Builders of robot welding cells need a single-axis welding positioner that they can set into their own cells as a finished unit. It carries a welding jig on a rectangular frame and turns it about a horizontal axis, so that the robot can reach every side of the work, also through the frame. The robot's cabinet drives it as an external axis. The amplifier, 24 V supply and stop circuit belong to that cabinet. If power fails, the load must stay where it is.

The machine stands indoors at 5 to 40 °C, among spatter, grinding dust and fumes. Welding current returns through the machine and must not harm its bearings or electronics. Fork trucks with tines up to 125 × 50 mm move it, and M16 anchors hold it to the floor. Cell builders compare prices, but accuracy comes first: this is a middle-priced product.

The maker is a machinery fabricator with sheet-metal, welding, machining and painting departments. Its regular suppliers cast, forge, mould, extrude and heat-treat, assemble electronics, and stock catalogue parts.

| Need | Target or limit |
|---|---|
| Yearly volume | 150 |
| Jig face | 1,800 × 800 mm; M12 threads at 100 mm pitch, rows 700 and 1,700 mm apart |
| Load with jig | 500 kg anywhere along the frame, centre of gravity up to 150 mm from the jig face's long centreline |
| Rated torque | 1,078 N m |
| Turn | at least ±270° |
| Speed | at least 60°/s |
| Repeatability | ±0.15 mm at 500 mm radius |
| Swing of the work | at least 550 mm radius |
| Jig face above floor, level | 700 to 900 mm |
| Footprint, frame level | at most 2,850 × 900 mm |
| Mass | at most 600 kg |
| Welding return | 500 A at 60% duty |
| Supply | 400 V three-phase, 2 kW |
| Electrical safety | EN 60204-1 |

---

### What an off-centre 500 kg asks

The load's moment is 500 × 9.81 × 0.15 = 736 N m. Frame and brackets hang below the jig face and can add about 55 N m, so the drive must hold 790 N m at any angle. With the load at one end, that end carries 500 kg plus half of about 150 kg of turning parts: 5.6 kN.

### Two supports, and an axis in the jig face

| Choice | Taken | Alternative | Why it loses |
|---|---|---|---|
| Support | driven head, free tail | head only | even a central load tips one bearing with 500 × 9.81 × 1.0 m = 4.9 kN m, and the far end sags |
| Axis height | in the jig face | middle of the 100 mm frame | lever grows to 200 mm: 981 N m, 9% under the rating |
| Drive | sunk into the head column | behind the column | 200 mm longer, and it needs a shaft through the column with a second bearing |
| Welding return | sliding brushes | cable loop | a heavy cable must follow 540° of turn among spatter |

The axis lies 785 mm above the floor. The deck's tread tops out at 166 mm, which leaves a swing of 619 mm.

### One arcminute at the faceplate

±0.15 mm at 500 mm is 0.3 mrad, about one arcminute. A worm gear's tooth play grows with wear, so I take a two-stage cycloidal reducer with its own main bearings.

- **Ratio 161:** 2,000 rpm gives 74°/s. At 100:1 the motor would hold only 9.55 × 100 × 0.8 = 764 N m, too little. At 200:1 the speed would be 60°/s, with no reserve.
- **Torque:** the 2 kW motor gives 9.55 × 161 × 0.8 = 1,230 N m. The reducer's 1,078 N m is the limit, so the amplifier is set to it.
- **Brake:** 12 × 161 = 1,932 N m, 2.4 times the load. In a stop, drag in the reducer adds to this and the rotor's inertia takes some of it. I allow a tenth on top: 2.1 kN m into the structure, below the reducer's peak of 2,695 N m. A 19.6 N m brake would make it 3.5 kN m, well above that peak. The amplifier lets the drive itself reach the peak, so 2.7 kN m, not the stop, sizes the structure.
- **Main bearings:** the frame is clamped at the head and free to swivel at the tail. With the load at the worst place and the frame's own weight, it tips the carrier with about 0.19 × 4.9 kN × 2.01 m + 1.5 kN × 2.01 m / 8 = 2.2 kN m. The reducer's supplier must confirm this.

At the tail, a 50 mm journal slides 3 mm each way in a self-aligning flange bearing. Over 2 m, 40 K between frame and base makes 1 mm.

### Keeping 500 A out of the bearings

Two 40 mm copper-graphite brushes run on the back of the faceplate and share the current at 21 A/cm². Phenolic laminate, 4 mm thick, separates faceplate from reducer and tail bearing from column. Laminate sleeves line the screws.

Laminate creeps, so each of the nine M12 faceplate screws has two conical spring washers. Fresh, the joint holds 9 × 47 kN × 0.15 × 65 mm = 4.1 kN m. After creep I estimate 3.6, 1.7 times a stop but only 1.3 times the drive's peak. The sleeves' flanges bear 93 N/mm², which phenolic might not stand for years, so these nine are of glass-epoxy laminate, the safer grade. How far they settle is to be tested. Three dowels in laminate bushes limit any slip in a collision to their 0.15 mm of play.

### Frame and brackets

The frame is welded from 100 × 100 × 5 tube around a 1,600 × 600 mm opening. With the load 150 mm off-centre, one long side takes 3.5 kN at mid-span: 3.5 × 1.7 / 4 = 1.5 kN m, about 30 N/mm² through a jig hole, and 0.6 mm of sag between its ends. An 80 mm tube would sag twice as much.

A 5 mm wall is too thin for M12, so tapped 12 mm strips lie inside, plug-welded through the top. Each short side has six threads, with its plug welds between them: five would leave 150 mm to the corner threads.

Each end sits on an angle bracket: a 20 mm upright and a 15 mm shelf. At the head the drive's peak would twist the shelf alone to 2.7 × 10⁶ / (250 × 15² / 3) = 144 N/mm² in shear, beyond the 136 at which S235 yields. Two gussets, 192 mm apart, are there to carry it instead. Whether they and their welds stand this twist together with the 2.2 kN m that clamps the frame isn't shown, and has to be worked out before release.

### Columns that can be moved into line

The reducer's seat is 264 mm across. A column 300 mm wide would leave 18 mm of wall beside it, less than its corner radius, so both columns are 400 × 200 × 8 hollow section.

No weldment 2.4 m long puts two bearings in line by itself. The columns stand on faced pads and slotted shims, with 1.5 mm of shift each way at their screws. Once aligned, they are dowelled.

The base is two 150 × 100 × 5 tubes with cross members. Fork pockets pass right through, with openings of 150 × 70 mm. Outrigger feet put the anchors 710 mm apart across the machine, inside the frame's width.

### Cut stock and welding fixtures

At 150 a year, saw, laser and welding fixtures suit the structure. The base's pads, the reducer's register, the frame's seats and the brackets' backs are cut after welding.

| Pieces | Material | Process, and what it asks |
|---|---|---|
| Rails, members, pockets, columns, frame sides | S235 tube | sawn; vents where welding closes a tube |
| Caps, feet, uprights, shelves, gussets | S235 plate | laser-cut; 0.3 to 0.5 mm a side where let in |
| Pads, jig and mounting strips | S235 flat bar | sawn; pads and mounting strips faced on the weldment |
| Reducer seat, bearing seat | S355 | turned; reducer's register finished on the welded column |
| Faceplate | C45 | plasma-cut, milled; boss and brush track ground |
| Motor adapter, tail shaft | C45 | turned; journal ground |
| Insulators, brush holders | phenolic laminate; faceplate sleeves glass-epoxy | turned |
| Brush stems | brass C360 | turned, flats milled |
| Deck | DC01, 3 mm | punched and embossed |
| Covers, connector panel | DC01, 2 mm | laser-cut; motor cover's wall rolled and bent |

Motor, reducer, tail bearing, seals, brushes, switch, connectors and fasteners are bought.

### Leads that never twist

No cable crosses the turning joint. Power, signal and welding sockets sit low on the head column. Five finished leads rise through two 50 mm grommets: motor, encoder, home switch and one 70 mm² lead to each brush. Separate earth leads bond column and panel. There are no hoses.

### Assembly and service

1. Weld and machine base, columns, brackets and frame.
2. Set the columns loosely, take out their eye bolts and close the holes with screws. Fit the reducer from the frame side, then adapter and motor through the rear window.
3. Fit insulation, faceplate, brushes, tail bearing and brackets.
4. Align the columns and tighten them. Lower the frame onto its dowels and screw it from below.
5. Turn the frame, then ream and dowel the columns. Fit switch, panel and covers.

Motor and brush cartridges come out through the rear window with the frame in place. The brake leaves with the motor, so the jig comes off first. A lock between faceplate and head column must hold the frame meanwhile, at any angle; it has to be sized for 790 N m, in case the jig is still on, and insulated, in case it is left in when welding starts. This need is missed. At the faceplate's rim the lock must hold 790 / 0.2 = 4.0 kN, but the head bracket's lower corners reach out to the rim as well. Where a lock can grip at every angle has to be worked out.

### Check against the brief

| Target | Verdict |
|---|---|
| Jig face | met: 1,800 × 800 mm; 48 threads at 100 mm pitch, right into the corners |
| 500 kg at 150 mm | drive met: 790 of 1,078 N m; head bracket to be worked out, then tested; main bearings to be confirmed by the supplier and tested |
| Rated torque | met: 1,078 N m |
| Turn, speed | met: ±360° for ±270°, 74°/s for 60°/s |
| Repeatability | to be tested |
| Swing | met: 619 mm, at least 550 asked |
| Jig face height | met: 785 mm, between 700 and 900 |
| Footprint | met: 2,567 × 800 mm within 2,850 × 900 mm |
| Mass | about 520 kg by estimate; to be weighed |
| 500 A | to be tested: the brushes run at 21 of 25 A/cm², but the heating of the whole path is open, and so is whether grinding and brush dust can bridge the 4 mm insulation and let current into bearings or electronics |
| Supply | met: 400 V, 2 kW |
| EN 60204-1 | to be tested |
| Load held without power | at rest met: brake 1,932 N m against 790; a stop from speed should stay below the reducer's peak, at 2.1 of 2.7 kN m, and is to be tested; with the motor out missed, until the frame lock is worked out |
| Fork tines, anchors | met: openings 150 × 70 mm, 18 mm holes for M16 |
| Heat, dust, spatter | heat and spatter to be tested; dust missed: the motor cover's slots let it in, and it can fall through the grommets onto the bare junction board, which needs a cover or coating that isn't in the model yet |
| Price at 150 a year | not costed |

Weak spots I accept, but for two that stay open:

- The faceplate joint's reserve after creep, 1.3 times the drive's peak, is small and rests on an estimate, and zero must be checked after a collision. This one stays open until friction and settling are measured.
- The free tail takes no torque, so an off-centre load near it also twists the frame. Sag and twist reverse as the frame turns over, so the robot is taught on each side.
- Aligning the columns takes skilled time on every machine.
- Only software limits the turn. That is not settled: buyers must be asked whether their jigs carry leads or hoses, which would call for a limit outside the software.
- The M8 eye bolts lift one column, never the whole machine, and a stencil on each column's cap says so. Left in, they would invite a crane to lift all 520 kg by them, so they come out once the columns stand, and screws close their holes.

The model below has no frame lock and no cover or coating for the junction board, and its head bracket isn't worked out. These hold up its release.

design.py (build123d, millimetres) builds the pieces and their assembly, and ends with product, the parts list, where each made piece names the folder of its shop programs. Its other words: bodies: what moves as one, the first standing still; joins: how the copies of a body hold; joints: a tree, each at 0 in the pose drawn; couples: gears, screws, belts and cables; followers: pushed along until they touch; springs: their two ends; cables: drawn only; order: each copy with the way it comes from, and how far; show: about six seconds of the product at work; carries: the load of its use; yearly: how many are made in a year; spec: the ratings, loads, sizes and flows of such a product; turn: leaves its place by turning; drives: what moves each axis; tools: tool points with their payload; unit: two parts of one bought reducer or screw. Part 1 of 3:

FILE: design.py
"""Single-axis headstock-tailstock welding positioner: frame 1800 x 800, 500 kg."""

import math

from build123d import *
from build123d.topology import SkipClean


# ---------------------------------------------------------------- axis
AXIS_Z = 785
TILT = 2
TRAVEL = 360  # each way from level
PAYLOAD_KG, ECCENTRICITY = 500, 150
WELD_GAP = 0.3  # a side, on a plate or tube that is let in; it is laid against one wall and welded
LEAD_IN = 1  # chamfer on spigots and bores
EDGE_BREAK = 0.4  # on cut edges that a hand meets; small pieces are tumbled instead
PITCH = {3: 0.5, 4: 0.7, 5: 0.8, 6: 1, 8: 1.25, 10: 1.5, 12: 1.75}
CLEAR = {3: 3.4, 4: 4.5, 5: 5.5, 6: 6.6, 8: 9, 10: 11, 12: 13.5}
FINE_PITCH = 1.5  # panel sockets
WASHER_T = 2.5  # ISO 7089 M12
DOWEL_D, DOWEL_L, DOWEL_DEPTH = 10, 24, 10  # ISO 2338 m6, driven to the floor of a blind H7 hole
HOLD_D, HOLD_BORE_D, HOLD_BORE_DEPTH, DRILL_POINT = 8, 15, 4.5, 118  # for the screws that hold a weldment on the mill, their heads under the cut

# ---------------------------------------------------------------- base
BASE_L, BASE_W = 2440, 530
RAIL_W, RAIL_H, RAIL_R = 100, 150, 10
TUBE_WALL = 5
VENT_D = 6  # under each closed tube
END_PLATE_T = 5
FOOT_L, FOOT_W, FOOT_T, FOOT_R, FOOT_X = 230, 120, 12, 12, 1000
ANCHOR_D, ANCHOR_INSET = 18, 40  # for M16 floor anchors
POCKET_W, POCKET_H, POCKET_R, POCKET_X = 160, 80, 8, 442
END_MEMBER_X = 1130
INNER_MEMBER_X = 930
PAD_L, PAD_T = 290, 14
SHIM_W, SHIM_T, SHIM_SLOT = 50, 1, 13  # a pack of 0 to 3 at each column screw sets height and lean
TAP_RELIEF_D = 14  # in the rail, under each thread of a pad
DECK_L, DECK_W, DECK_T = 1858, 510, 3
TREAD_L, TREAD_W, TREAD_H, TREAD_PITCH, TREAD_ANGLE = 22, 3, 1.2, 30, 45
TREAD_COLUMNS, TREAD_ROWS = 60, 16
RAIL_Y = (BASE_W - RAIL_W) / 2
RAIL_Z = FOOT_T + RAIL_H / 2
BASE_TOP = FOOT_T + RAIL_H
MEMBER_L = BASE_W - 2 * RAIL_W
FOOT_WELD, FRAME_WELD = 6, 4  # the legs of the fillet welds that show

# ---------------------------------------------------------------- columns (own x points at the frame)
COLUMN_X, COLUMN_TOP = 1075, 935
COLUMN_L, COLUMN_W, COLUMN_R = 200, 400, 20
COLUMN_WALL = 8  # hollow section EN 10219 400 x 200 x 8
PLATE_L, PLATE_T, PLATE_R = 270, 15, 5
PLATE_BOLT_X, PLATE_BOLT_Y = 115, 240
PLATE_HOLE_D = 15  # the column shifts 1.5 each way on its screws until it is dowelled
COLUMN_DOWEL_L = 26  # between the screws, where a drill reaches them on the aligned machine; flush and painted over
CAP_T = 12
EYE_X, EYE_Y = 55, 150
RIB_Z, RIB_T = 470, 8
WELDING_WAY, MOTOR_WAY = CABLE_WAYS = [(35, 0), (-35, -130)]  # in the rib
WAY_D, GROMMET_BORE, GROMMET_D, GROMMET_LIP = 60, 50, 66, 3  # finished leads pass with their plugs and lugs
MOTOR_WINDOW, MOTOR_WINDOW_Z, WINDOW_R = (280, 300), 753, 15  # motor, adapter and brushes come out here
TAIL_WINDOW, TAIL_COVER, TAIL_COVER_PITCH = 200, 250, 224
RECESS, RECESS_R, PANEL_Z = (250, 145), 7, 312
PANEL_WINDOW, PANEL_SCREWS, PANEL_FRAME, PANEL_FRAME_T = (222, 117), (234, 129), (280, 175), 5
EARTH_Y, EARTH_Z = (-35, 5), 275  # one screw for the supply's earth, one for the panel's
INSET_PLAY = 0.5  # a side, for rib and cap in the tube
COLUMN_Z = BASE_TOP + PAD_T + SHIM_T + PLATE_T
COLUMN_H = COLUMN_TOP - COLUMN_Z
INNER_X = COLUMN_X - COLUMN_L / 2
OUTER_X = COLUMN_X + COLUMN_L / 2
INSET_PLATE = (COLUMN_L - 2 * (COLUMN_WALL + INSET_PLAY), COLUMN_W - 2 * (COLUMN_WALL + INSET_PLAY), COLUMN_R - COLUMN_WALL)

# ---------------------------------------------------------------- frame and brackets
FRAME_L, FRAME_W, FRAME_TUBE, FRAME_R = 1800, 800, 100, 8
JIG_PITCH, JIG_LONG, JIG_SHORT, JIG_HOLE_D = 100, 18, 6, 12.5
JIG_STRIP, STRIP_SETBACK = (40, 12), 10  # tapped strips inside the tubes
PLUG_WELD_D, PLUG_WELD_PITCH = 14, 300  # through the top wall, ground flush; between two the strip gives 0.2 under the drill's 1.5 kN
PLUG_WELDS_LONG, PLUG_WELDS_SHORT, SHORT_PLUG_PITCH = 5, 2, 200  # all lie between threads
MOUNT_L, MOUNT_W, MOUNT_T = 250, 70, 12  # the seat under each short side; both are faced in one set-up
MOUNT_Y = (-70, -35, 35, 70)
FRAME_GAP = 8
UPRIGHT_W, UPRIGHT_UP, UPRIGHT_DOWN, UPRIGHT_T = 250, 125, 180, 20
UPRIGHT_R = 50
SHELF_T, SHELF_R = 15, 5
GUSSET_L, GUSSET_H, GUSSET_T, GUSSET_TOE, GUSSET_Y = 75, 38, 12, 8, 96
GUSSET_SNIPE = 8  # clears the shelf's weld
PILOT_D = 20
BRACKET_PCD, BRACKET_BOLTS, BRACKET_BORE_D, BRACKET_BORE_DEPTH = 190, 6, 20, 12.5
UPRIGHT_HOLDS = [(-95, -50), (95, -50)]  # behind the frame
SHORT_L = FRAME_W - 2 * FRAME_TUBE
LONG_Y = (FRAME_W - FRAME_TUBE) / 2
SHORT_X = (FRAME_L - FRAME_TUBE) / 2
SHELF_L = FRAME_GAP + FRAME_TUBE
BRACKET_X = FRAME_L / 2 + FRAME_GAP + UPRIGHT_T
BRACKET_DOWEL = (0, -BRACKET_PCD / 2)
SHELF_DROP = FRAME_TUBE + MOUNT_T

# ---------------------------------------------------------------- faceplate and its insulation
FACE_D, FACE_T = 400, 20
FACE_BOSS_D, FACE_BOSS_H, FACE_BORE = 220, 12, 40
OUTPUT_PCD, OUTPUT_BOLTS, OUTPUT_START, OUTPUT_STEP = 130, 9, 30, 33  # three groups of three
OUTPUT_BORE_D, OUTPUT_BORE_DEPTH = 34, 28  # 2 mm of air round washers and head, which must not touch the welding circuit
# Nine M12 12.9 at 110 N m hold the drive's peak torque by friction. Two nested conical washers under each keep the preload as the laminate settles.
FACE_SLEEVE, FACE_WASHER, FACE_SPRING = (33, 12.5, 2), (30, 13, 6), (29, 13, 3)  # outside, bore, thickness: flange, DIN 7349, DIN 6796
# Three dowels between the groups, in insulating bushes, clock the faceplate and stop a slip in a collision.
DRIVE_DOWEL_D, DRIVE_DOWEL_L, DRIVE_DOWEL_DEPTH = 16, 40, 18
BUSH_D, BUSH_L, BUSH_BORE, BUSH_OVERSIZE = 22, 31, 16.2, 0.05  # pressed in, its bore closes to 16.15, which takes up the scatter of both hole patterns
INSULATION_T, DISC_D, DISC_SPIGOT_H, DISC_BORE = 4, 170, 5, 20
SLEEVE_HOLE, DISC_DOWEL_HOLE = 16, 16.5
FLAG_W, FLAG_H, FLAG_SEAT = 30, 20, 199
FLAG_PITCH, FLAG_BORE_D, FLAG_BORE_DEPTH, FLAG_THREAD = 15, 10, 8, 10
CARRIER_X = BRACKET_X + FACE_T + FACE_BOSS_H + INSULATION_T

# ---------------------------------------------------------------- reducer, seat and adapter
PINS, PINION_TEETH, CRANK_TEETH, MODULE = 40, 12, 48, 1.5
RATIO = 1 + PINS * CRANK_TEETH // PINION_TEETH
CRANK_R = MODULE * (PINION_TEETH + CRANK_TEETH) / 2
CRANK_D, ECCENTRIC_D, THROW, CRANK_START = 20, 30, 1.5, OUTPUT_START  # the cranks lie between the dowels
CYCLOID_D, CYCLOID_T, CYCLOID_Z, PIN_RING_D = 166, 10.5, (-37.5, -49), 170
POST_D, POST_R = 26, 55  # the carrier's three posts, one behind each dowel
CARRIER_D, CARRIER_L, CARRIER_THREAD = 160, 76, 22
MAIN_BEARING_D, MAIN_BEARING_W, MAIN_BEARING_Z = 182, 14, (-26, -64)
CASE_D, CASE_FRONT, CASE_FLANGE_T, CASE_FLANGE_BACK, CASE_BACK = 244, 4, 25, 47, 64  # class 110
SPIGOT_D, CASE_PCD, CASE_BOLTS, CASE_START = 196, 220, 12, 15
RING_BORE, RING_CORD, RING_ROOT_D, RING_GROOVE_W = 190, 3, 191.2, 3.6  # O-ring 190 x 3
CASE_RING_Z = -55
SEAT_D, SEAT_COLLAR_D, SEAT_COLLAR_H, SEAT_RECESS_D, SEAT_RING_T = 264, 274, 6, 246, 30
ADAPTER_D, ADAPTER_BODY_L, ADAPTER_FLANGE_D, ADAPTER_FLANGE_T, ADAPTER_SPIGOT_L = 200, 64, 232, 14, 12
ADAPTER_PCD, ADAPTER_BOLTS = 216, 6
GEAR_ROOM_D, GEAR_ROOM_Z, SEAL_LIP_D, DRY_ROOM_D, DRY_ROOM_Z = 176, 59, 46, 90, 41
SEAL_BORE, SEAL_D, SEAL_W, SEAL_Z, SEAL_OVERSIZE = 40, 55, 8, 43, 0.3  # DIN 3760 lip seal
SEAL_WASHER_T = 1  # under the grease plugs and the gear screw
PORT_R, PORT_START, PORT_D, PORT_PITCH, PORT_THREAD = 80, 70, 10, 1, 12  # M10 x 1 fill and vent ports
FACE_RING_BORE, FACE_RING_CORD, FACE_GROOVE_D, FACE_GROOVE_W, FACE_GROOVE_DEPTH = 116, 2.5, 118.6, 3.4, 1.9
SEAT_FLOOR = CARRIER_X + CASE_FLANGE_BACK - INNER_X
SEAT_L = SEAT_FLOOR + SEAT_RING_T
ADAPTER_SHOULDER = ADAPTER_BODY_L + ADAPTER_FLANGE_T
ADAPTER_L = ADAPTER_SHOULDER + ADAPTER_SPIGOT_L
ADAPTER_RING_Z = ADAPTER_SHOULDER + 5
MOTOR_X = INNER_X + SEAT_L + ADAPTER_SHOULDER

# ---------------------------------------------------------------- servo motor, 130 frame
MOTOR_W, MOTOR_FLANGE_T, MOTOR_PCD, MOTOR_SPIGOT_D, MOTOR_SPIGOT_H = 130, 12, 145, 110, 6
STATOR_L, BRAKE_L, ENCODER_L, ENCODER_D = 136, 42, 38, 100
MOTOR_THREAD = 18
SHAFT_D, SHAFT_L, KEY_W, KEY_L, KEY_Z = 22, 55, 6, 32, 34  # DIN 6885 key
GEAR_HUB, GEAR_TIP = (8, 61), 85
POWER_SOCKET, ENCODER_SOCKET = (-112, 75), (-197, 56)  # along the motor, and the boss's height
PLUG_THREAD_D, PLUG_GAP, PLUG_AXIS, PLUG_TAIL, ENCODER_PLUG_TURN = 23, 2, 25, 45, -30  # M23 elbow plugs
MOTOR_RPM, RATED_NM, PEAK_NM = 2000, 1078, 2695

# ---------------------------------------------------------------- tail shaft and bearing (UCFC210)
TAIL_FLANGE_D, TAIL_FLANGE_T, SHOULDER_D, JOURNAL_D = 125, 15, 62, 50
TAIL_PCD, TAIL_BOLTS, TAIL_THREAD = 100, 6, 12  # M8, blind in the upright
FLOAT, KEEPER_T, KEEPER_THREAD = 3, 6, 22
TAIL_SEAT_D, TAIL_SEAT_COLLAR_D, TAIL_SEAT_BORE, TAIL_SEAT_L = 180, 190, 120, 23
UNIT_D, UNIT_FLANGE_T, UNIT_SPIGOT_D, UNIT_SPIGOT_L, UNIT_PCD = 165, 14, 110, 12, 138
# Four M10 at 25 N m, 12 kN each: 41 MPa on the laminate, kept up by conical washers. The spigot carries the load.
UNIT_SLEEVE, UNIT_WASHER, UNIT_SPRING = (26, 10.5, 3), (25, 10.5, 4), (23, 10.5, 2.5)  # outside, bore, thickness: flange, DIN 7349, DIN 6796
INSERT_FRONT, INSERT_W, BALL_TRACK_D = 9, 52, 72
UNIT_X = INNER_X + TAIL_SEAT_L + INSULATION_T
SHOULDER_Z = UNIT_X - INSERT_FRONT - FLOAT - BRACKET_X
JOURNAL_END = SHOULDER_Z + INSERT_W + 2 * FLOAT

# ---------------------------------------------------------------- welding current brushes
# Two copper-graphite brushes share 500 A at 21 A/cm2, and run dry on a ground track. Each spring gives 69 N new and 53 N worn.
BRUSH_TRACK_R, BRUSH_ANGLE = 175, 35  # each side of straight below the axis
BRUSH_D, BRUSH_L, BRUSH_SPIGOT_D, BRUSH_SPIGOT_L = 40, 20, 32, 4
STEM_HEAD_L, STEM_D, STUD_L = 10, 20, 22
STEM_FLATS, BRUSH_WEAR, BRUSH_GIVE = 17, 8, 5  # the flats key it in the holder
CLIP_D, CLIP_GROOVE_D, CLIP_T, CLIP_GROOVE_W = 23, 12, 1.3, 1.35  # DIN 6799 12 ends the wear and keeps the cartridge together
SPANNER_L = 10  # of the flats, behind the clip
GUIDE, GUIDE_R = (STEM_D + 0.4, STEM_FLATS + 0.3), 4  # their window in the holder's floor
HOLDER_D, HOLDER_L, HOLDER_FLOOR, HOLDER_FLANGE_D, HOLDER_FLANGE_T, HOLDER_PITCH = 50, 46, 8, 74, 12, 62
HOLDER_NOSE = 22  # stands out of the column and shrouds the brush
SPRING_D, SPRING_WIRE, SPRING_COILS, SPRING_FREE = 28, 2.2, 7, 70
LUG_T, LUG_L, LUG_BARREL_D, LUG_WASHER_D, LUG_WASHER_T = 4, 55, 16, 29, 3  # 70 mm2 tube lug, DIN 6796 washer
LUG_TURN, WELD_LEAD_D = 45, 15  # from straight down toward the middle
BRUSH_Y = round(BRUSH_TRACK_R * math.sin(math.radians(BRUSH_ANGLE)))
BRUSH_Z = round(AXIS_Z - BRUSH_TRACK_R * math.cos(math.radians(BRUSH_ANGLE)))
BRUSH_YS = (BRUSH_Y, -BRUSH_Y)
TRACK_X = BRACKET_X + FACE_T
STEM_X = TRACK_X + BRUSH_L
SPRING_SEAT_X = INNER_X + HOLDER_L - HOLDER_FLOOR
SPRING_L = SPRING_SEAT_X - STEM_X - STEM_HEAD_L
CLIP_X = INNER_X + HOLDER_L + BRUSH_WEAR
BRUSH_LUG_X = CLIP_X + CLIP_T + SPANNER_L
FLATS_L = BRUSH_LUG_X - SPRING_SEAT_X + BRUSH_GIVE

# ---------------------------------------------------------------- motor cover (own origin: column's outer face, on the axis)
SHEET_T, BEND_R = 2, 2
COVER_L, COVER_W, COVER_UP, COVER_DOWN, COVER_SLOPE = 172, 300, 119, 188, 21
COVER_TAPER_L, COVER_TAPER, COVER_R = 50, 50, 150
COVER_FLANGE_Y, COVER_SCREW_Y, COVER_SCREW_Z = 176, 165, (-145, 80)
COVER_SLOT_L = 10  # under the screws' heads, for what six bends stray
SLOT_L, SLOT_W, SLOT_PITCH, SLOTS, SLOT_TOP = 38, 6, 30, 7, 94
SLOT_ANGLE = 8  # round the rolled part, from where it begins
COVER_END_Y = COVER_W / 2 - COVER_TAPER_L * math.tan(math.radians(COVER_TAPER))
COVER_ROLL_X = COVER_L - COVER_TAPER_L - COVER_R * math.tan(math.radians(COVER_TAPER / 2))
COVER_SLOPE_X = (SHEET_T + BEND_R, COVER_L - SHEET_T)
COVER_RISE = (COVER_SLOPE_X[1] - COVER_SLOPE_X[0]) * math.tan(math.radians(COVER_SLOPE))

# ---------------------------------------------------------------- home switch (own origin: the post's bore, on the cap)
POST_X, POST_L, POST_W, POST_H = 1004, 16, 30, 51
POST_FOOT_L, POST_FOOT_T, POST_SCREW_X, POST_SCREW_PITCH = 69, 6, -26, 16
POST_BORE, ARM_SCREW_PITCH, ARM_THREAD = 12, 22, 8  # the switch's plug passes the bore
LEAD_SLOT_L, LEAD_SLOT_W = 20, 12  # in the cap, under the post
ARM_L, ARM_T = 48, 4
SWITCH_ADJUST = 3  # each way in the arm's slots, to set the gap
SWITCH_L, SWITCH_W, SWITCH_GAP = 36, 18, 2
SWITCH_HOLE_X, SWITCH_HOLE_PITCH = 6, 11
ARM_TOP = COLUMN_TOP + POST_H + ARM_T
SWITCH_X = TRACK_X + SWITCH_GAP + SWITCH_L

# ---------------------------------------------------------------- connector panel (own x, y: as seen from inside the column)
PANEL_PLAY = 1
WELD_SOCKET, POWER_INLET, SIGNAL_INLET = (35, -27), (-75, 20), (-75, -16)
PANEL_STUD = (-35, -45)  # earth
EARTH_LUG_T, EARTH_LUG_L, EARTH_LUG_D, TOOTHED_T = 1, 24, 6, 0.7
WELD_SOCKET_D, INLET_D, SOCKET_FLAT, SOCKET_DEPTH, SOCKET_STUD_L = 24, 25, 1, 24, 26
INLET_THREAD_L = 8  # outside the panel
BOARD_L, BOARD_W, BOARD_T, BOARD_AT, BOARD_HOLES = 130, 48, 1.6, (30, 30), (120, 38)
BOARD_HOLE_D, STANDOFF_D, STANDOFF_L = 3.2, 4.2, 10
HEADERS = {"cabinet": (-36, -15), "switch": (-42, 15), "encoder": (-18, 15)}  # on the board
CELL_AT, CELL_PEGS, CELL_PEG_D = (31, -3), (46.5, 12), 2.65  # the AA holder on the board
PANEL_X = OUTER_X - COLUMN_WALL + SHEET_T


# ================================================================ helpers
def ring_of(diameter, count, start=0):
    """Points on a pitch circle."""
    turns = [math.radians(start + 360 * k / count) for k in range(count)]
    return [(diameter / 2 * math.cos(a), diameter / 2 * math.sin(a)) for a in turns]


def corners_of(width, height):
    return [(-width / 2, -height / 2), (width / 2, -height / 2), (width / 2, height / 2), (-width / 2, height / 2)]


def row_of(pitch, count):
    return [(k - (count - 1) / 2) * pitch for k in range(count)]


def chamfered(profile):
    """(radius, z) round a turned section whose corners are (diameter, z) or (diameter, z, chamfer)."""
    points, out = [Vector(p[0] / 2, p[1]) for p in profile], []
    for k, corner in enumerate(profile):
        neighbours = (points[k - 1], points[(k + 1) % len(points)])
        out += [points[k] + (n - points[k]).normalized() * corner[2] for n in neighbours] if len(corner) > 2 else [points[k]]
    return [(p.X, p.Y) for p in out]


def half_section(profile):
    with BuildSketch(Plane.XZ) as section:
        Polygon(*chamfered(profile), align=None)
    return section.sketch


def tube_section(plane, width, height, wall, radius):
    with BuildSketch(plane) as section:
        RectangleRounded(width, height, radius)
        RectangleRounded(width - 2 * wall, height - 2 * wall, radius - wall, mode=Mode.SUBTRACT)
    return section.sketch


def end_faces(piece, axis, ends):
    faces = piece.faces().filter_by(axis).sort_by(axis)
    return [faces[end] for end in ends]


def rims(piece, axis, ends=(0, -1)):
    """The outlines of a piece's end faces."""
    return [edge for face in end_faces(piece, axis, ends) for edge in face.outer_wire().edges()]


def mouths(piece, axis, ends=(0, -1)):
    """The edges of the openings in a piece's end faces, without its round holes."""
    return [edge for face in end_faces(piece, axis, ends) for wire in face.inner_wires() for edge in wire.edges() if not edge.is_closed]


def barrel(diameter, z0, z1, mode=Mode.ADD):
    with Locations((0, 0, (z0 + z1) / 2)):
        Cylinder(diameter / 2, abs(z1 - z0), mode=mode)


def blind_thread(size, depth):
    """A tapped hole, its core drilled three pitches deeper."""
    Hole(size / 2, depth)
    Hole((size - PITCH[size]) / 2, depth + 3 * PITCH[size])


def lead_in(diameter, size):
    """Chamfers the mouth of a bore that runs down from here."""
    Cone(diameter / 2, diameter / 2 + size, size, align=(Align.CENTER, Align.CENTER, Align.MAX), mode=Mode.SUBTRACT)


def hold_down_hole(diameter):
    """A through hole, with room for a screw's head that ends in the drill's point."""
    Hole(diameter / 2)
    Hole(HOLD_BORE_D / 2, HOLD_BORE_DEPTH)
    with Locations((0, 0, -HOLD_BORE_DEPTH)):
        Cone(0, HOLD_BORE_D / 2, HOLD_BORE_D / 2 / math.tan(math.radians(DRILL_POINT / 2)), align=(Align.CENTER, Align.CENTER, Align.MAX), mode=Mode.SUBTRACT)


def turned(profile):
    with BuildPart() as piece:
        revolve(half_section(profile), Axis.Z)
    return piece.part


def sleeve_profile(outside, bore, z0, z1):
    return [(bore, z0), (outside, z0), (outside, z1), (bore, z1)]


def flat_ring(outside, bore, thickness):
    return turned(sleeve_profile(outside, bore, 0, thickness))


# ================================================================ base
PAD_DOWEL = (0, PLATE_BOLT_Y - RAIL_Y)
PAD_BOLTS = [(x, PLATE_BOLT_Y - RAIL_Y) for x in (-PLATE_BOLT_X, PLATE_BOLT_X)]
TAP_RELIEFS = [(column + x, y) for column in (-COLUMN_X, COLUMN_X) for x, y in PAD_BOLTS]


def make_base_rail():
    with BuildPart() as rail:
        extrude(tube_section(Plane.YZ, RAIL_W, RAIL_H, TUBE_WALL, RAIL_R), BASE_L / 2, both=True)
        chamfer(rims(rail, Axis.X) + mouths(rail, Axis.X), EDGE_BREAK)
        with BuildSketch(Plane.XZ):
            with Locations((-POCKET_X, 0), (POCKET_X, 0)):
                RectangleRounded(POCKET_W + 2 * WELD_GAP, POCKET_H + 2 * WELD_GAP, POCKET_R + WELD_GAP)
        extrude(amount=RAIL_W, both=True, mode=Mode.SUBTRACT)
        chamfer(mouths(rail, Axis.Y), EDGE_BREAK)
        with Locations((0, 0, -RAIL_H / 2)):
            Hole(VENT_D / 2, TUBE_WALL)
        with Locations(*[(x, y, RAIL_H / 2) for x, y in TAP_RELIEFS]):
            Hole(TAP_RELIEF_D / 2, TUBE_WALL)
    return rail.part


def end_plate(width, height, radius):
    """Closes a tube, let in flush."""
    with BuildPart() as plate:
        with BuildSketch():
            RectangleRounded(width - 2 * (TUBE_WALL + WELD_GAP), height - 2 * (TUBE_WALL + WELD_GAP), radius - TUBE_WALL)
        extrude(amount=END_PLATE_T)
    return plate.part


def make_rail_cap():
    return end_plate(RAIL_W, RAIL_H, RAIL_R)


def make_cross_member():
    with BuildPart() as member:
        extrude(tube_section(Plane.YZ, RAIL_W, RAIL_H, TUBE_WALL, RAIL_R), MEMBER_L / 2, both=True)
        with Locations((0, 0, -RAIL_H / 2)):
            Hole(VENT_D / 2, TUBE_WALL)
    return member.part


def make_fork_pocket():
    with BuildPart() as pocket:
        extrude(tube_section(Plane.YZ, POCKET_W, POCKET_H, TUBE_WALL, POCKET_R), BASE_W / 2, both=True)
        chamfer(rims(pocket, Axis.X) + mouths(pocket, Axis.X), EDGE_BREAK)
    return pocket.part


def make_anchor_foot():
    with BuildPart() as foot:
        with BuildSketch():
            RectangleRounded(FOOT_W, FOOT_L, FOOT_R, align=(Align.CENTER, Align.MIN))
            with Locations((0, FOOT_L - ANCHOR_INSET)):
                Circle(ANCHOR_D / 2, mode=Mode.SUBTRACT)
        extrude(amount=FOOT_T)
    return foot.part


def make_column_pad():
    with BuildPart() as pad:
        Box(PAD_L, RAIL_W, PAD_T, align=(Align.CENTER, Align.CENTER, Align.MIN))
        chamfer(rims(pad, Axis.Z, [-1]), EDGE_BREAK)
        with Locations(*PAD_BOLTS):
            Hole(12 / 2)
        with Locations((*PAD_DOWEL, PAD_T)):
            Hole(DOWEL_D / 2, DOWEL_DEPTH)
    return pad.part


BAND_L = 2 * TREAD_PITCH  # the tread repeats after two columns
BAND_TREADS = [(x, y, TREAD_ANGLE * (-1) ** (i + j)) for i, x in enumerate(row_of(TREAD_PITCH, 2)) for j, y in enumerate(row_of(TREAD_PITCH, TREAD_ROWS))]


def make_deck():
    margin = (DECK_L - TREAD_COLUMNS * TREAD_PITCH) / 2
    with BuildPart() as tread:
        with BuildSketch():
            Rectangle(TREAD_L + 2 * TREAD_H, TREAD_W + 2 * TREAD_H)
        extrude(amount=TREAD_H, taper=45)
    with BuildPart() as band:
        Box(BAND_L, DECK_W, DECK_T, align=(Align.CENTER, Align.CENTER, Align.MIN))
        chamfer(band.edges().filter_by(Axis.X).group_by(Axis.Z)[-1], EDGE_BREAK)
        for z, mode in ((DECK_T, Mode.ADD), (0, Mode.SUBTRACT)):
            with Locations(*[Location((x, y, z), angle) for x, y, angle in BAND_TREADS]):
                add(tread.part, mode=mode)
    with BuildPart() as deck, SkipClean():
        with GridLocations(DECK_L - margin, 0, 2, 1):
            Box(margin, DECK_W, DECK_T, align=(Align.CENTER, Align.CENTER, Align.MIN))
        top = deck.edges().group_by(Axis.Z)[-1].sort_by(Axis.X)
        chamfer([top[0], top[-1], *top.filter_by(Axis.X)], EDGE_BREAK)
        with GridLocations(BAND_L, 0, TREAD_COLUMNS // 2, 1):
            add(band.part, clean=False)
    return deck.part


# ================================================================ columns
INNER_FACE = Plane((COLUMN_L / 2, 0, -COLUMN_Z), x_dir=(0, 1, 0), z_dir=(1, 0, 0))  # its y is the height over the floor
OUTER_FACE = Plane((-COLUMN_L / 2, 0, -COLUMN_Z), x_dir=(0, -1, 0), z_dir=(-1, 0, 0))
HOLDER_SCREWS = [(middle + y, BRUSH_Z) for middle in BRUSH_YS for y in row_of(HOLDER_PITCH, 2)]
COVER_SCREWS = [(y, AXIS_Z + z) for y in (-COVER_SCREW_Y, COVER_SCREW_Y) for z in COVER_SCREW_Z]
RECESS_SCREWS = [(y, PANEL_Z + z) for y, z in corners_of(*PANEL_SCREWS)]
TAIL_COVER_SCREWS = [(y, AXIS_Z + z) for y, z in corners_of(TAIL_COVER_PITCH, TAIL_COVER_PITCH)]
PLATE_BOLTS = corners_of(2 * PLATE_BOLT_X, 2 * PLATE_BOLT_Y)
PLATE_DOWELS = [(0, -PLATE_BOLT_Y), (0, PLATE_BOLT_Y)]
EARTH_SCREWS = [(y, EARTH_Z) for y in EARTH_Y]
HEAD_EYES = [(-EYE_X, -EYE_Y), (EYE_X, EYE_Y)]
TAIL_EYES = [(-EYE_X, EYE_Y), (EYE_X, -EYE_Y)]
POST_SCREWS = [(POST_SCREW_X, y) for y in row_of(POST_SCREW_PITCH, 2)]
CAP_POST_SCREWS = [(COLUMN_X - POST_X + x, y) for x, y in POST_SCREWS]


def make_head_column():
    with BuildPart() as column:
        extrude(tube_section(Plane.XY, COLUMN_L, COLUMN_W, COLUMN_WALL, COLUMN_R), COLUMN_H)
        chamfer(rims(column, Axis.Z, [-1]) + mouths(column, Axis.Z, [-1]), EDGE_BREAK)
        with BuildSketch(INNER_FACE):
            with Locations((0, AXIS_Z)):
                Circle(SEAT_D / 2 + WELD_GAP)
            with Locations(*[(y, BRUSH_Z) for y in BRUSH_YS]):
                Circle(HOLDER_D / 2 + WELD_GAP)
            with Locations(*HOLDER_SCREWS):
                Circle(5 / 2)
            with Locations(*EARTH_SCREWS):
                Circle(6 / 2)
        extrude(amount=-COLUMN_WALL, mode=Mode.SUBTRACT)
        with BuildSketch(OUTER_FACE):
            with Locations((0, MOTOR_WINDOW_Z)):
                RectangleRounded(*MOTOR_WINDOW, WINDOW_R)
            with Locations((0, PANEL_Z)):
                RectangleRounded(*RECESS, RECESS_R)
            with Locations(*COVER_SCREWS):
                Circle(6 / 2)
        extrude(amount=-COLUMN_WALL, mode=Mode.SUBTRACT)
        chamfer(mouths(column, Axis.X, [0]), EDGE_BREAK)
    return column.part


def make_tail_column():
    with BuildPart() as column:
        extrude(tube_section(Plane.XY, COLUMN_L, COLUMN_W, COLUMN_WALL, COLUMN_R), COLUMN_H)
        chamfer(rims(column, Axis.Z, [-1]) + mouths(column, Axis.Z, [-1]), EDGE_BREAK)
        with BuildSketch(INNER_FACE):
            with Locations((0, AXIS_Z)):
                Circle(TAIL_SEAT_D / 2 + WELD_GAP)
        extrude(amount=-COLUMN_WALL, mode=Mode.SUBTRACT)
        with BuildSketch(OUTER_FACE):
            with Locations((0, AXIS_Z)):
                RectangleRounded(TAIL_WINDOW, TAIL_WINDOW, WINDOW_R)
            with Locations(*TAIL_COVER_SCREWS):
                Circle(6 / 2)
        extrude(amount=-COLUMN_WALL, mode=Mode.SUBTRACT)
        chamfer(mouths(column, Axis.X, [0]), EDGE_BREAK)
    return column.part


def make_panel_frame():
    """Lies behind the column's wall, and is the floor of the connectors' recess."""
    with BuildPart() as frame:
        with BuildSketch():
            RectangleRounded(*PANEL_FRAME, WINDOW_R)
            RectangleRounded(*PANEL_WINDOW, WINDOW_R, mode=Mode.SUBTRACT)
        extrude(amount=PANEL_FRAME_T)
        with GridLocations(*PANEL_SCREWS, 2, 2):
            Hole(4 / 2)
    return frame.part


def make_foot_plate():
    """Closes the column from below."""
    with BuildPart() as plate:
        with BuildSketch():
            RectangleRounded(PLATE_L, BASE_W, PLATE_R)
        extrude(amount=PLATE_T)
        chamfer(rims(plate, Axis.Z), EDGE_BREAK)
        with Locations(*PLATE_BOLTS):
            Hole(PLATE_HOLE_D / 2)
        with Locations(*PLATE_DOWELS):
            Hole(DOWEL_D / 2)
    return plate.part


def make_head_cap():
    with BuildPart() as cap:
        with BuildSketch():
            with Locations((INSET_PLAY, 0)):
                RectangleRounded(*INSET_PLATE)
            with Locations((COLUMN_X - POST_X, (LEAD_SLOT_W - LEAD_SLOT_L) / 2)):
                SlotOverall(LEAD_SLOT_L, LEAD_SLOT_W, rotation=90, mode=Mode.SUBTRACT)
        extrude(amount=CAP_T)
        chamfer(rims(cap, Axis.Z, [-1]), EDGE_BREAK)
        with Locations(*HEAD_EYES):
            Hole(8 / 2)
        with Locations(*CAP_POST_SCREWS):
            Hole(5 / 2)
    return cap.part


def make_tail_cap():
    with BuildPart() as cap:
        with BuildSketch():
            with Locations((INSET_PLAY, 0)):
                RectangleRounded(*INSET_PLATE)
        extrude(amount=CAP_T)
        chamfer(rims(cap, Axis.Z, [-1]), EDGE_BREAK)
        with Locations(*TAIL_EYES):
            Hole(8 / 2)
    return cap.part


def make_column_rib():
    with BuildPart() as rib:
        with BuildSketch():
            with Locations((INSET_PLAY, 0)):
                RectangleRounded(*INSET_PLATE)
            with Locations(*CABLE_WAYS):
                Circle(WAY_D / 2, mode=Mode.SUBTRACT)
        extrude(amount=RIB_T)
    return rib.part


def make_tail_cover():
    with BuildPart() as cover:
        with BuildSketch():
            RectangleRounded(TAIL_COVER, TAIL_COVER, WINDOW_R)
            with GridLocations(TAIL_COVER_PITCH, TAIL_COVER_PITCH, 2, 2):
                Circle(CLEAR[6] / 2, mode=Mode.SUBTRACT)
        extrude(amount=SHEET_T)
    return cover.part


# ================================================================ drive
CASE_HOLES = ring_of(CASE_PCD, CASE_BOLTS, CASE_START)
ADAPTER_HOLES = ring_of(ADAPTER_PCD, ADAPTER_BOLTS)
MOTOR_HOLES = ring_of(MOTOR_PCD, 4, 45)
PORTS = ring_of(2 * PORT_R, 2, PORT_START)
OUTPUT_HOLES = [hole for step in row_of(OUTPUT_STEP, OUTPUT_BOLTS // 3) for hole in ring_of(OUTPUT_PCD, 3, OUTPUT_START + step)]
DRIVE_DOWELS = ring_of(OUTPUT_PCD, 3, OUTPUT_START + 60)
BRACKET_HOLES = ring_of(BRACKET_PCD, BRACKET_BOLTS)
CRANKS = ring_of(2 * CRANK_R, 3, CRANK_START)
POSTS = ring_of(2 * POST_R, 3, CRANK_START + 60)
FLAG_SCREWS = row_of(FLAG_PITCH, 2)


def seat_profile(stock=0):
    """stock: what register and floor keep until the column is welded."""
    bore = SPIGOT_D - 2 * stock
    return [
        (bore, -SEAT_L, LEAD_IN + stock), (SEAT_D, -SEAT_L, LEAD_IN), (SEAT_D, 0), (SEAT_COLLAR_D, 0), (SEAT_COLLAR_D, SEAT_COLLAR_H, LEAD_IN),
        (SEAT_RECESS_D, SEAT_COLLAR_H, LEAD_IN), (SEAT_RECESS_D, stock - SEAT_FLOOR), (bore, stock - SEAT_FLOOR, LEAD_IN + 2 * stock),
    ]


def make_reducer_seat():
    with BuildPart() as seat:
        revolve(half_section(seat_profile()), Axis.Z)
        with Locations(*CASE_HOLES):
            Hole(10 / 2)
        with Locations(*[(x, y, -SEAT_FLOOR) for x, y in ADAPTER_HOLES]):
            hold_down_hole(8)
    return seat.part


ADAPTER_PROFILE = [
    (MOTOR_SPIGOT_D, 0, LEAD_IN / 2), (ADAPTER_D, 0, LEAD_IN), (ADAPTER_D, ADAPTER_BODY_L), (ADAPTER_FLANGE_D, ADAPTER_BODY_L, LEAD_IN / 2),
    (ADAPTER_FLANGE_D, ADAPTER_SHOULDER, LEAD_IN / 2), (SPIGOT_D - 0.08, ADAPTER_SHOULDER), (SPIGOT_D - 0.08, ADAPTER_L, LEAD_IN),
    (GEAR_ROOM_D, ADAPTER_L, LEAD_IN), (GEAR_ROOM_D, GEAR_ROOM_Z), (SEAL_LIP_D, GEAR_ROOM_Z), (SEAL_LIP_D, SEAL_Z + SEAL_W),
    (SEAL_D, SEAL_Z + SEAL_W), (SEAL_D, DRY_ROOM_Z, LEAD_IN), (DRY_ROOM_D, DRY_ROOM_Z), (DRY_ROOM_D, MOTOR_SPIGOT_H + 2), (MOTOR_SPIGOT_D, MOTOR_SPIGOT_H + 2),
]


def ring_groove(z):
    return half_section(sleeve_profile(SPIGOT_D, RING_ROOT_D, z - RING_GROOVE_W / 2, z + RING_GROOVE_W / 2))


def make_motor_adapter():
    with BuildPart() as adapter:
        revolve(half_section(ADAPTER_PROFILE), Axis.Z)
        revolve(ring_groove(ADAPTER_RING_Z), Axis.Z, mode=Mode.SUBTRACT)
        with BuildSketch():
            Circle((FACE_GROOVE_D + FACE_GROOVE_W) / 2)
            Circle((FACE_GROOVE_D - FACE_GROOVE_W) / 2, mode=Mode.SUBTRACT)
        extrude(amount=FACE_GROOVE_DEPTH, mode=Mode.SUBTRACT)
        with Locations(*ADAPTER_HOLES):
            Hole(CLEAR[8] / 2)
        with Locations(*MOTOR_HOLES):
            blind_thread(8, MOTOR_THREAD)
        with Locations(*PORTS):
            Hole(PORT_D / 2, PORT_THREAD)
            Hole((PORT_D - PORT_PITCH) / 2)
    return adapter.part


def make_faceplate():
    with BuildPart() as plate:
        with BuildSketch():
            Circle(FACE_D / 2)
            split(bisect_by=Plane.XZ.offset(-FLAG_SEAT))
        extrude(amount=-FACE_T)
        chamfer(rims(plate, Axis.Z), EDGE_BREAK)
        barrel(FACE_BOSS_D, -FACE_T - FACE_BOSS_H, -FACE_T)
        Hole(FACE_BORE / 2)
        with Locations(Plane.XY, -Plane.XY.offset(-FACE_T - FACE_BOSS_H)):
            lead_in(FACE_BORE, LEAD_IN / 2)
        with Locations(*OUTPUT_HOLES):
            CounterBoreHole(SLEEVE_HOLE / 2, OUTPUT_BORE_D / 2, OUTPUT_BORE_DEPTH)
        with Locations(*DRIVE_DOWELS):
            Hole(BUSH_D / 2)
        with Locations(*BRACKET_HOLES):
            Hole(12 / 2)
        with Locations(BRACKET_DOWEL):
            Hole(DOWEL_D / 2, DOWEL_DEPTH)
        with Locations(*[Plane((x, FLAG_SEAT, -FACE_T / 2), z_dir=(0, 1, 0)) for x in FLAG_SCREWS]):
            blind_thread(5, FLAG_THREAD)
    return plate.part


DISC_PROFILE = [
    (DISC_BORE, -DISC_SPIGOT_H), (FACE_BORE - 0.05, -DISC_SPIGOT_H, LEAD_IN / 2), (FACE_BORE - 0.05, 0), (DISC_D, 0), (DISC_D, INSULATION_T),
    (FACE_BORE - 0.05, INSULATION_T), (FACE_BORE - 0.05, INSULATION_T + DISC_SPIGOT_H, LEAD_IN / 2), (DISC_BORE, INSULATION_T + DISC_SPIGOT_H),
]


def make_insulating_disc():
    with BuildPart() as disc:
        revolve(half_section(DISC_PROFILE), Axis.Z)
        with Locations(*OUTPUT_HOLES):
            Hole(SLEEVE_HOLE / 2)
        with Locations(*DRIVE_DOWELS):
            Hole(DISC_DOWEL_HOLE / 2)
    return disc.part


def flanged_sleeve_profile(flange, bore, thickness, plate):
    """Lines a screw's hole through a plate so thick, and reaches into the insulator under it."""
    length, shank = plate + INSULATION_T - 1, SLEEVE_HOLE - 0.2
    return [(bore, -length), (shank, -length, LEAD_IN / 2), (shank, 0), (flange, 0), (flange, thickness), (bore, thickness)]


FACE_SLEEVE_PROFILE = flanged_sleeve_profile(*FACE_SLEEVE, FACE_T + FACE_BOSS_H - OUTPUT_BORE_DEPTH)
UNIT_SLEEVE_PROFILE = flanged_sleeve_profile(*UNIT_SLEEVE, UNIT_FLANGE_T)
BUSH_PROFILE = [
    (BUSH_BORE, 0, LEAD_IN / 2), (BUSH_D + BUSH_OVERSIZE, 0), (BUSH_D + BUSH_OVERSIZE, BUSH_L, LEAD_IN), (BUSH_BORE, BUSH_L),
]


def make_faceplate_sleeve():
    return turned(FACE_SLEEVE_PROFILE)


def make_bearing_sleeve():
    return turned(UNIT_SLEEVE_PROFILE)


def make_dowel_bush():
    return turned(BUSH_PROFILE)


PIN_HEAD_L = FACE_T + FACE_BOSS_H - DISC_SPIGOT_H
PIN_PROFILE = [
    (0, -PIN_HEAD_L), (FACE_BORE - 0.03, -PIN_HEAD_L, LEAD_IN), (FACE_BORE - 0.03, 0, LEAD_IN / 2), (PILOT_D - 0.03, 0),
    (PILOT_D - 0.03, UPRIGHT_T, LEAD_IN), (0, UPRIGHT_T),
]


def make_centre_pin():
    return turned(PIN_PROFILE)


def make_home_flag():
    with BuildPart() as flag:
        Box(FLAG_W, FACE_T, FLAG_H, align=(Align.CENTER, Align.CENTER, Align.MIN))
        with Locations(*[(x, 0, FLAG_H) for x in FLAG_SCREWS]):
            CounterBoreHole(CLEAR[5] / 2, FLAG_BORE_D / 2, FLAG_BORE_DEPTH)
    return flag.part


# ================================================================ tail
UNIT_HOLES = ring_of(UNIT_PCD, 4, 45)
TAIL_SEAT_PROFILE = [
    (TAIL_SEAT_BORE, -TAIL_SEAT_L, LEAD_IN), (TAIL_SEAT_D, -TAIL_SEAT_L, LEAD_IN), (TAIL_SEAT_D, 0), (TAIL_SEAT_COLLAR_D, 0),
    (TAIL_SEAT_COLLAR_D, SEAT_COLLAR_H, LEAD_IN), (TAIL_SEAT_BORE, SEAT_COLLAR_H, LEAD_IN),
]


def make_bearing_seat():
    with BuildPart() as seat:
        revolve(half_section(TAIL_SEAT_PROFILE), Axis.Z)
        with Locations(*UNIT_HOLES):
            Hole(10 / 2)
    return seat.part


RING_PROFILE = [
    (UNIT_SPIGOT_D, -UNIT_SPIGOT_L), (TAIL_SEAT_BORE - 0.1, -UNIT_SPIGOT_L, LEAD_IN), (TAIL_SEAT_BORE - 0.1, -INSULATION_T),
    (UNIT_D, -INSULATION_T), (UNIT_D, 0), (UNIT_SPIGOT_D, 0, LEAD_IN),
]


def make_insulating_ring():
    with BuildPart() as ring:
        revolve(half_section(RING_PROFILE), Axis.Z)
        with Locations(*UNIT_HOLES):
            Hole(SLEEVE_HOLE / 2)
    return ring.part


JOURNAL_FIT = JOURNAL_D - 0.03  # slides in the bearing's inner ring
SHAFT_PROFILE = [
    (0, -UPRIGHT_T), (PILOT_D - 0.03, -UPRIGHT_T, LEAD_IN), (PILOT_D - 0.03, 0), (TAIL_FLANGE_D, 0, LEAD_IN), (TAIL_FLANGE_D, TAIL_FLANGE_T, LEAD_IN),
    (SHOULDER_D, TAIL_FLANGE_T, 5 * LEAD_IN), (SHOULDER_D, SHOULDER_Z, LEAD_IN), (JOURNAL_FIT, SHOULDER_Z), (JOURNAL_FIT, JOURNAL_END, LEAD_IN), (0, JOURNAL_END),
]
TAIL_HOLES = ring_of(TAIL_PCD, TAIL_BOLTS)


def make_tail_shaft():
    with BuildPart() as shaft:
        revolve(half_section(SHAFT_PROFILE), Axis.Z)
        with Locations(*TAIL_HOLES):
            Hole(CLEAR[8] / 2)
        with Locations((0, 0, JOURNAL_END)):
            blind_thread(12, KEEPER_THREAD)
    return shaft.part


KEEPER_PROFILE = [(CLEAR[12], 0), (SHOULDER_D, 0), (SHOULDER_D, KEEPER_T, LEAD_IN), (CLEAR[12], KEEPER_T)]


def make_shaft_keeper():
    return turned(KEEPER_PROFILE)


# ================================================================ brackets and frame
SHELF_BOLTS = [(x, FRAME_GAP + FRAME_TUBE / 2) for x in MOUNT_Y]
SHELF_DOWEL = (0, FRAME_GAP + FRAME_TUBE / 2)
LONG_PLUGS, SHORT_PLUGS = row_of(PLUG_WELD_PITCH, PLUG_WELDS_LONG), row_of(SHORT_PLUG_PITCH, PLUG_WELDS_SHORT)
DOWEL_ROOM = DOWEL_L - DOWEL_DEPTH + 1


def upright_plate():
    with BuildPart() as plate:
        with BuildSketch():
            with Locations((0, -UPRIGHT_DOWN)):
                RectangleRounded(UPRIGHT_W, UPRIGHT_UP + UPRIGHT_DOWN, UPRIGHT_R, align=(Align.CENTER, Align.MIN))
        extrude(amount=UPRIGHT_T)
        chamfer(rims(plate, Axis.Z), EDGE_BREAK)
        Hole(PILOT_D / 2)
        with Locations(-Plane.XY):
            lead_in(PILOT_D, LEAD_IN)
        with Locations(*[Plane(hold, z_dir=(0, 0, -1)) for hold in UPRIGHT_HOLDS]):
            hold_down_hole(HOLD_D)
    return plate.part


def make_head_upright():
    with BuildPart() as upright:
        add(upright_plate())
        with Locations(BRACKET_DOWEL):
            Hole(DOWEL_D / 2, DOWEL_ROOM)
        with Locations(*[(x, y, UPRIGHT_T) for x, y in BRACKET_HOLES]):
            CounterBoreHole(CLEAR[12] / 2, BRACKET_BORE_D / 2, BRACKET_BORE_DEPTH)
    return upright.part


def make_tail_upright():
    with BuildPart() as upright:
        add(upright_plate())
        with Locations(*TAIL_HOLES):
            blind_thread(8, TAIL_THREAD)
    return upright.part


def make_bracket_shelf():
    with BuildPart() as shelf:
        with BuildSketch() as outline:
            Rectangle(UPRIGHT_W, SHELF_L, align=(Align.CENTER, Align.MIN))
            fillet(outline.vertices().group_by(Axis.Y)[-1], SHELF_R)
        extrude(amount=SHELF_T)
        with Locations(*SHELF_BOLTS):
            Hole(CLEAR[12] / 2)
        with Locations((*SHELF_DOWEL, SHELF_T)):
            Hole(DOWEL_D / 2, DOWEL_DEPTH)
    return shelf.part


def make_gusset():
    with BuildPart() as gusset:
        with BuildSketch():
            Polygon((GUSSET_SNIPE, 0), (0, -GUSSET_SNIPE), (0, -GUSSET_H), (GUSSET_TOE, -GUSSET_H), (GUSSET_L, -GUSSET_TOE), (GUSSET_L, 0), align=None)
        extrude(amount=GUSSET_T)
    return gusset.part

def make_frame_long_side():
    with BuildPart() as side:
        extrude(tube_section(Plane.YZ, FRAME_TUBE, FRAME_TUBE, TUBE_WALL, FRAME_R), FRAME_L / 2, both=True)
        chamfer(rims(side, Axis.X) + mouths(side, Axis.X), EDGE_BREAK)
        with Locations(*[(x, 0, FRAME_TUBE / 2) for x in row_of(JIG_PITCH, JIG_LONG)]):
            Hole(JIG_HOLE_D / 2, TUBE_WALL)
            lead_in(JIG_HOLE_D, EDGE_BREAK)
        with Locations(*[(x, 0, FRAME_TUBE / 2) for x in LONG_PLUGS]):
            Hole(PLUG_WELD_D / 2, TUBE_WALL)
    return side.part


def make_frame_short_side():
    with BuildPart() as side:
        extrude(tube_section(Plane.YZ, FRAME_TUBE, FRAME_TUBE, TUBE_WALL, FRAME_R), SHORT_L / 2, both=True)
        chamfer(rims(side, Axis.X), EDGE_BREAK)
        with Locations(*[(x, 0, FRAME_TUBE / 2) for x in row_of(JIG_PITCH, JIG_SHORT)]):
            Hole(JIG_HOLE_D / 2, TUBE_WALL)
            lead_in(JIG_HOLE_D, EDGE_BREAK)
        with Locations(*[(x, 0, FRAME_TUBE / 2) for x in SHORT_PLUGS]):
            Hole(PLUG_WELD_D / 2, TUBE_WALL)
        with Locations(*[(x, 0, -FRAME_TUBE / 2) for x in (*MOUNT_Y, 0)]):
            Hole(TAP_RELIEF_D / 2, TUBE_WALL)
    return side.part


def make_frame_cap():
    return end_plate(FRAME_TUBE, FRAME_TUBE, FRAME_R)


def jig_strip(tube_length, holes):
    """Lies against a tube's top wall from inside, and gives the jig's M12 screws their thread."""
    with BuildPart() as strip:
        Box(tube_length - 2 * STRIP_SETBACK, *JIG_STRIP, align=(Align.CENTER, Align.CENTER, Align.MIN))
        with GridLocations(JIG_PITCH, 0, holes, 1):
            Hole(12 / 2)
    return strip.part


def make_long_jig_strip():
    return jig_strip(FRAME_L, JIG_LONG)


def make_short_jig_strip():
    return jig_strip(SHORT_L, JIG_SHORT)


def make_mounting_strip():
    """Welded under a short side; its top is the frame's seat on the shelf."""
    with BuildPart() as strip:
        Box(MOUNT_L, MOUNT_W, MOUNT_T, align=(Align.CENTER, Align.CENTER, Align.MIN))
        with Locations(*[(x, 0) for x in MOUNT_Y]):
            Hole(12 / 2)
        with Locations((0, 0, MOUNT_T)):
            hold_down_hole(DOWEL_D)
    return strip.part


# ================================================================ weld metal
def make_plug_weld():
    with BuildPart() as plug:
        barrel(PLUG_WELD_D, -TUBE_WALL, 0)
    return plug.part


def make_column_weld():
    """All round a column, on its foot plate."""
    with BuildPart() as bead:
        with BuildSketch():
            RectangleRounded(COLUMN_L + 2 * FOOT_WELD, COLUMN_W + 2 * FOOT_WELD, COLUMN_R + FOOT_WELD)
        extrude(amount=FOOT_WELD, taper=45)
        with BuildSketch():
            RectangleRounded(COLUMN_L, COLUMN_W, COLUMN_R)
        extrude(amount=FOOT_WELD, mode=Mode.SUBTRACT)
    return bead.part


def make_foot_weld():
    """Across an anchor foot, in the flare under the rail's corner."""
    with BuildPart() as bead:
        with BuildSketch(Plane.YZ):
            Polygon((-FOOT_WELD, 0), (FOOT_WELD, 0), (0, RAIL_R), (-FOOT_WELD, RAIL_R), align=None)
            with Locations((-RAIL_R, RAIL_R)):
                Circle(RAIL_R, mode=Mode.SUBTRACT)
        extrude(amount=FOOT_W / 2, both=True)
    return bead.part


def make_corner_weld():
    """Up an inside corner of the frame."""
    with BuildPart() as bead:
        with BuildSketch():
            Polygon((0, 0), (FRAME_WELD, 0), (0, FRAME_WELD), align=None)
        extrude(amount=FRAME_TUBE / 2 - FRAME_R, both=True)
    return bead.part


# ================================================================ motor cover
def cover_plan(stretch=1):
    """The cover seen from above, without its flanges; stretched along x for the sloping bottom."""
    length, knee = COVER_L * stretch, (COVER_L - COVER_TAPER_L) * stretch
    with BuildSketch() as plan:
        Polygon((0, COVER_W / 2), (-knee, COVER_W / 2), (-length, COVER_END_Y), (-length, -COVER_END_Y), (-knee, -COVER_W / 2), (0, -COVER_W / 2), align=None)
        fillet(plan.vertices().group_by(Axis.X)[1], COVER_R * stretch**1.5)
        fillet(plan.vertices().group_by(Axis.X)[0], BEND_R + SHEET_T)
    return plan.sketch


def make_cover_wall():
    start, end = COVER_SLOPE_X
    with BuildPart() as wall:
        with BuildSketch(Plane.XY.offset(-COVER_DOWN)):
            with BuildLine():
                outside = FilletPolyline(
                    (-SHEET_T, COVER_FLANGE_Y), (-SHEET_T, COVER_W / 2), (COVER_TAPER_L - COVER_L, COVER_W / 2), (-COVER_L, COVER_END_Y), (-COVER_L, 0),
                    radius=(BEND_R, COVER_R, BEND_R + SHEET_T))
                offset(outside, SHEET_T, side=Side.LEFT)
            make_face()
            mirror(about=Plane.XZ)
        extrude(amount=COVER_DOWN + COVER_UP)
        with BuildSketch(Plane.XZ):
            Polygon((-start, -COVER_DOWN), (-end, COVER_RISE - COVER_DOWN), (-COVER_L, COVER_RISE - COVER_DOWN), (-COVER_L, -COVER_DOWN), align=None)
        extrude(amount=COVER_W, both=True, mode=Mode.SUBTRACT)
        for side in (-1, 1):
            outward = Vector(-math.sin(math.radians(SLOT_ANGLE)), side * math.cos(math.radians(SLOT_ANGLE)))
            top_slot = Vector(-COVER_ROLL_X, side * (COVER_W / 2 - COVER_R), SLOT_TOP) + outward * COVER_R
            with BuildSketch(Plane(top_slot, x_dir=Vector(0, 0, 1).cross(outward), z_dir=outward)):
                with Locations(*[(0, -k * SLOT_PITCH) for k in range(SLOTS)]):
                    SlotOverall(SLOT_L, SLOT_W)
            extrude(amount=3 * SHEET_T, both=True, mode=Mode.SUBTRACT)
        with BuildSketch(Plane.YZ):
            with Locations(*[(y, z - AXIS_Z) for y, z in COVER_SCREWS]):
                SlotOverall(COVER_SLOT_L, CLEAR[6])
        extrude(amount=-SHEET_T, mode=Mode.SUBTRACT)
        rolled_sides = wall.faces().sort_by(SortBy.AREA)[-2:]
        vents = [edge for side in rolled_sides for slot in side.inner_wires() for edge in slot.edges()]
        flanges = wall.faces().filter_by(Axis.X).group_by(Axis.X)[-2]
        flange_edges = [edge for flange in flanges for edge in flange.outer_wire().edges() if abs(edge.center().Y) > COVER_W / 2 + 2 * BEND_R]
        lower_edge = wall.edges().filter_by(Axis.Y).group_by(Axis.X)[0].group_by(Axis.Z)[0]
        chamfer(vents + flange_edges + lower_edge, EDGE_BREAK)
    return wall.part


def make_cover_top():
    with BuildPart() as top:
        extrude(cover_plan(), SHEET_T, dir=(0, 0, 1))
        chamfer(rims(top, Axis.Z, [-1]), EDGE_BREAK)
    return top.part


def make_cover_bottom():
    stretch = 1 / math.cos(math.radians(COVER_SLOPE))
    with BuildPart() as bottom:
        with BuildSketch():
            add(cover_plan(stretch))
            split(bisect_by=Plane.YZ.offset(-COVER_SLOPE_X[1] * stretch))
        extrude(amount=SHEET_T)
        chamfer(rims(bottom, Axis.Z, [0]), EDGE_BREAK)
    return bottom.part


# ================================================================ welding current brushes
HOLDER_BACK = COLUMN_WALL + HOLDER_FLANGE_T  # the flange lies inside the column
HOLDER_PROFILE = [
    (STEM_FLATS, -HOLDER_L), (HOLDER_D, -HOLDER_L, LEAD_IN), (HOLDER_D, -HOLDER_BACK), (HOLDER_FLANGE_D, -HOLDER_BACK, LEAD_IN), (HOLDER_FLANGE_D, -COLUMN_WALL),
    (HOLDER_D, -COLUMN_WALL), (HOLDER_D, HOLDER_NOSE, LEAD_IN), (BRUSH_D, HOLDER_NOSE, LEAD_IN), (BRUSH_D, HOLDER_FLOOR - HOLDER_L), (STEM_FLATS, HOLDER_FLOOR - HOLDER_L),
]


def make_brush_holder():
    with BuildPart() as holder:
        revolve(half_section(HOLDER_PROFILE), Axis.Z)
        with BuildSketch(Plane.XY.offset(-HOLDER_L)):
            RectangleRounded(*GUIDE, GUIDE_R)
        extrude(amount=HOLDER_FLOOR, mode=Mode.SUBTRACT)
        with GridLocations(HOLDER_PITCH, 0, 2, 1):
            Hole(CLEAR[5] / 2)
    return holder.part


STEM_SHOULDER, CLIP_Z = STEM_X - BRUSH_LUG_X, STEM_X - CLIP_X
STEM_PROFILE = [
    (0, STEM_SHOULDER - STUD_L), (12, STEM_SHOULDER - STUD_L, 1.2), (12, STEM_SHOULDER), (STEM_D, STEM_SHOULDER), (STEM_D, -STEM_HEAD_L),
    (BRUSH_D - 0.4, -STEM_HEAD_L, LEAD_IN / 2), (BRUSH_D - 0.4, 0, LEAD_IN / 2), (BRUSH_SPIGOT_D, 0, LEAD_IN / 2), (BRUSH_SPIGOT_D, -BRUSH_SPIGOT_L), (0, -BRUSH_SPIGOT_L),
]


def make_brush_stem():
    """The brush is soldered into its head, the spring bears behind that, and the lead's lug sits on its stud."""
    with BuildPart() as stem:
        revolve(half_section(STEM_PROFILE), Axis.Z)
        revolve(half_section(sleeve_profile(STEM_D, CLIP_GROOVE_D, CLIP_Z - CLIP_GROOVE_W, CLIP_Z)), Axis.Z, mode=Mode.SUBTRACT)
        with BuildSketch(Plane.XY.offset(STEM_SHOULDER)):
            with GridLocations(0, STEM_FLATS + STEM_D, 1, 2):
                Rectangle(STEM_D, STEM_D)
        extrude(amount=FLATS_L, mode=Mode.SUBTRACT)
    return stem.part
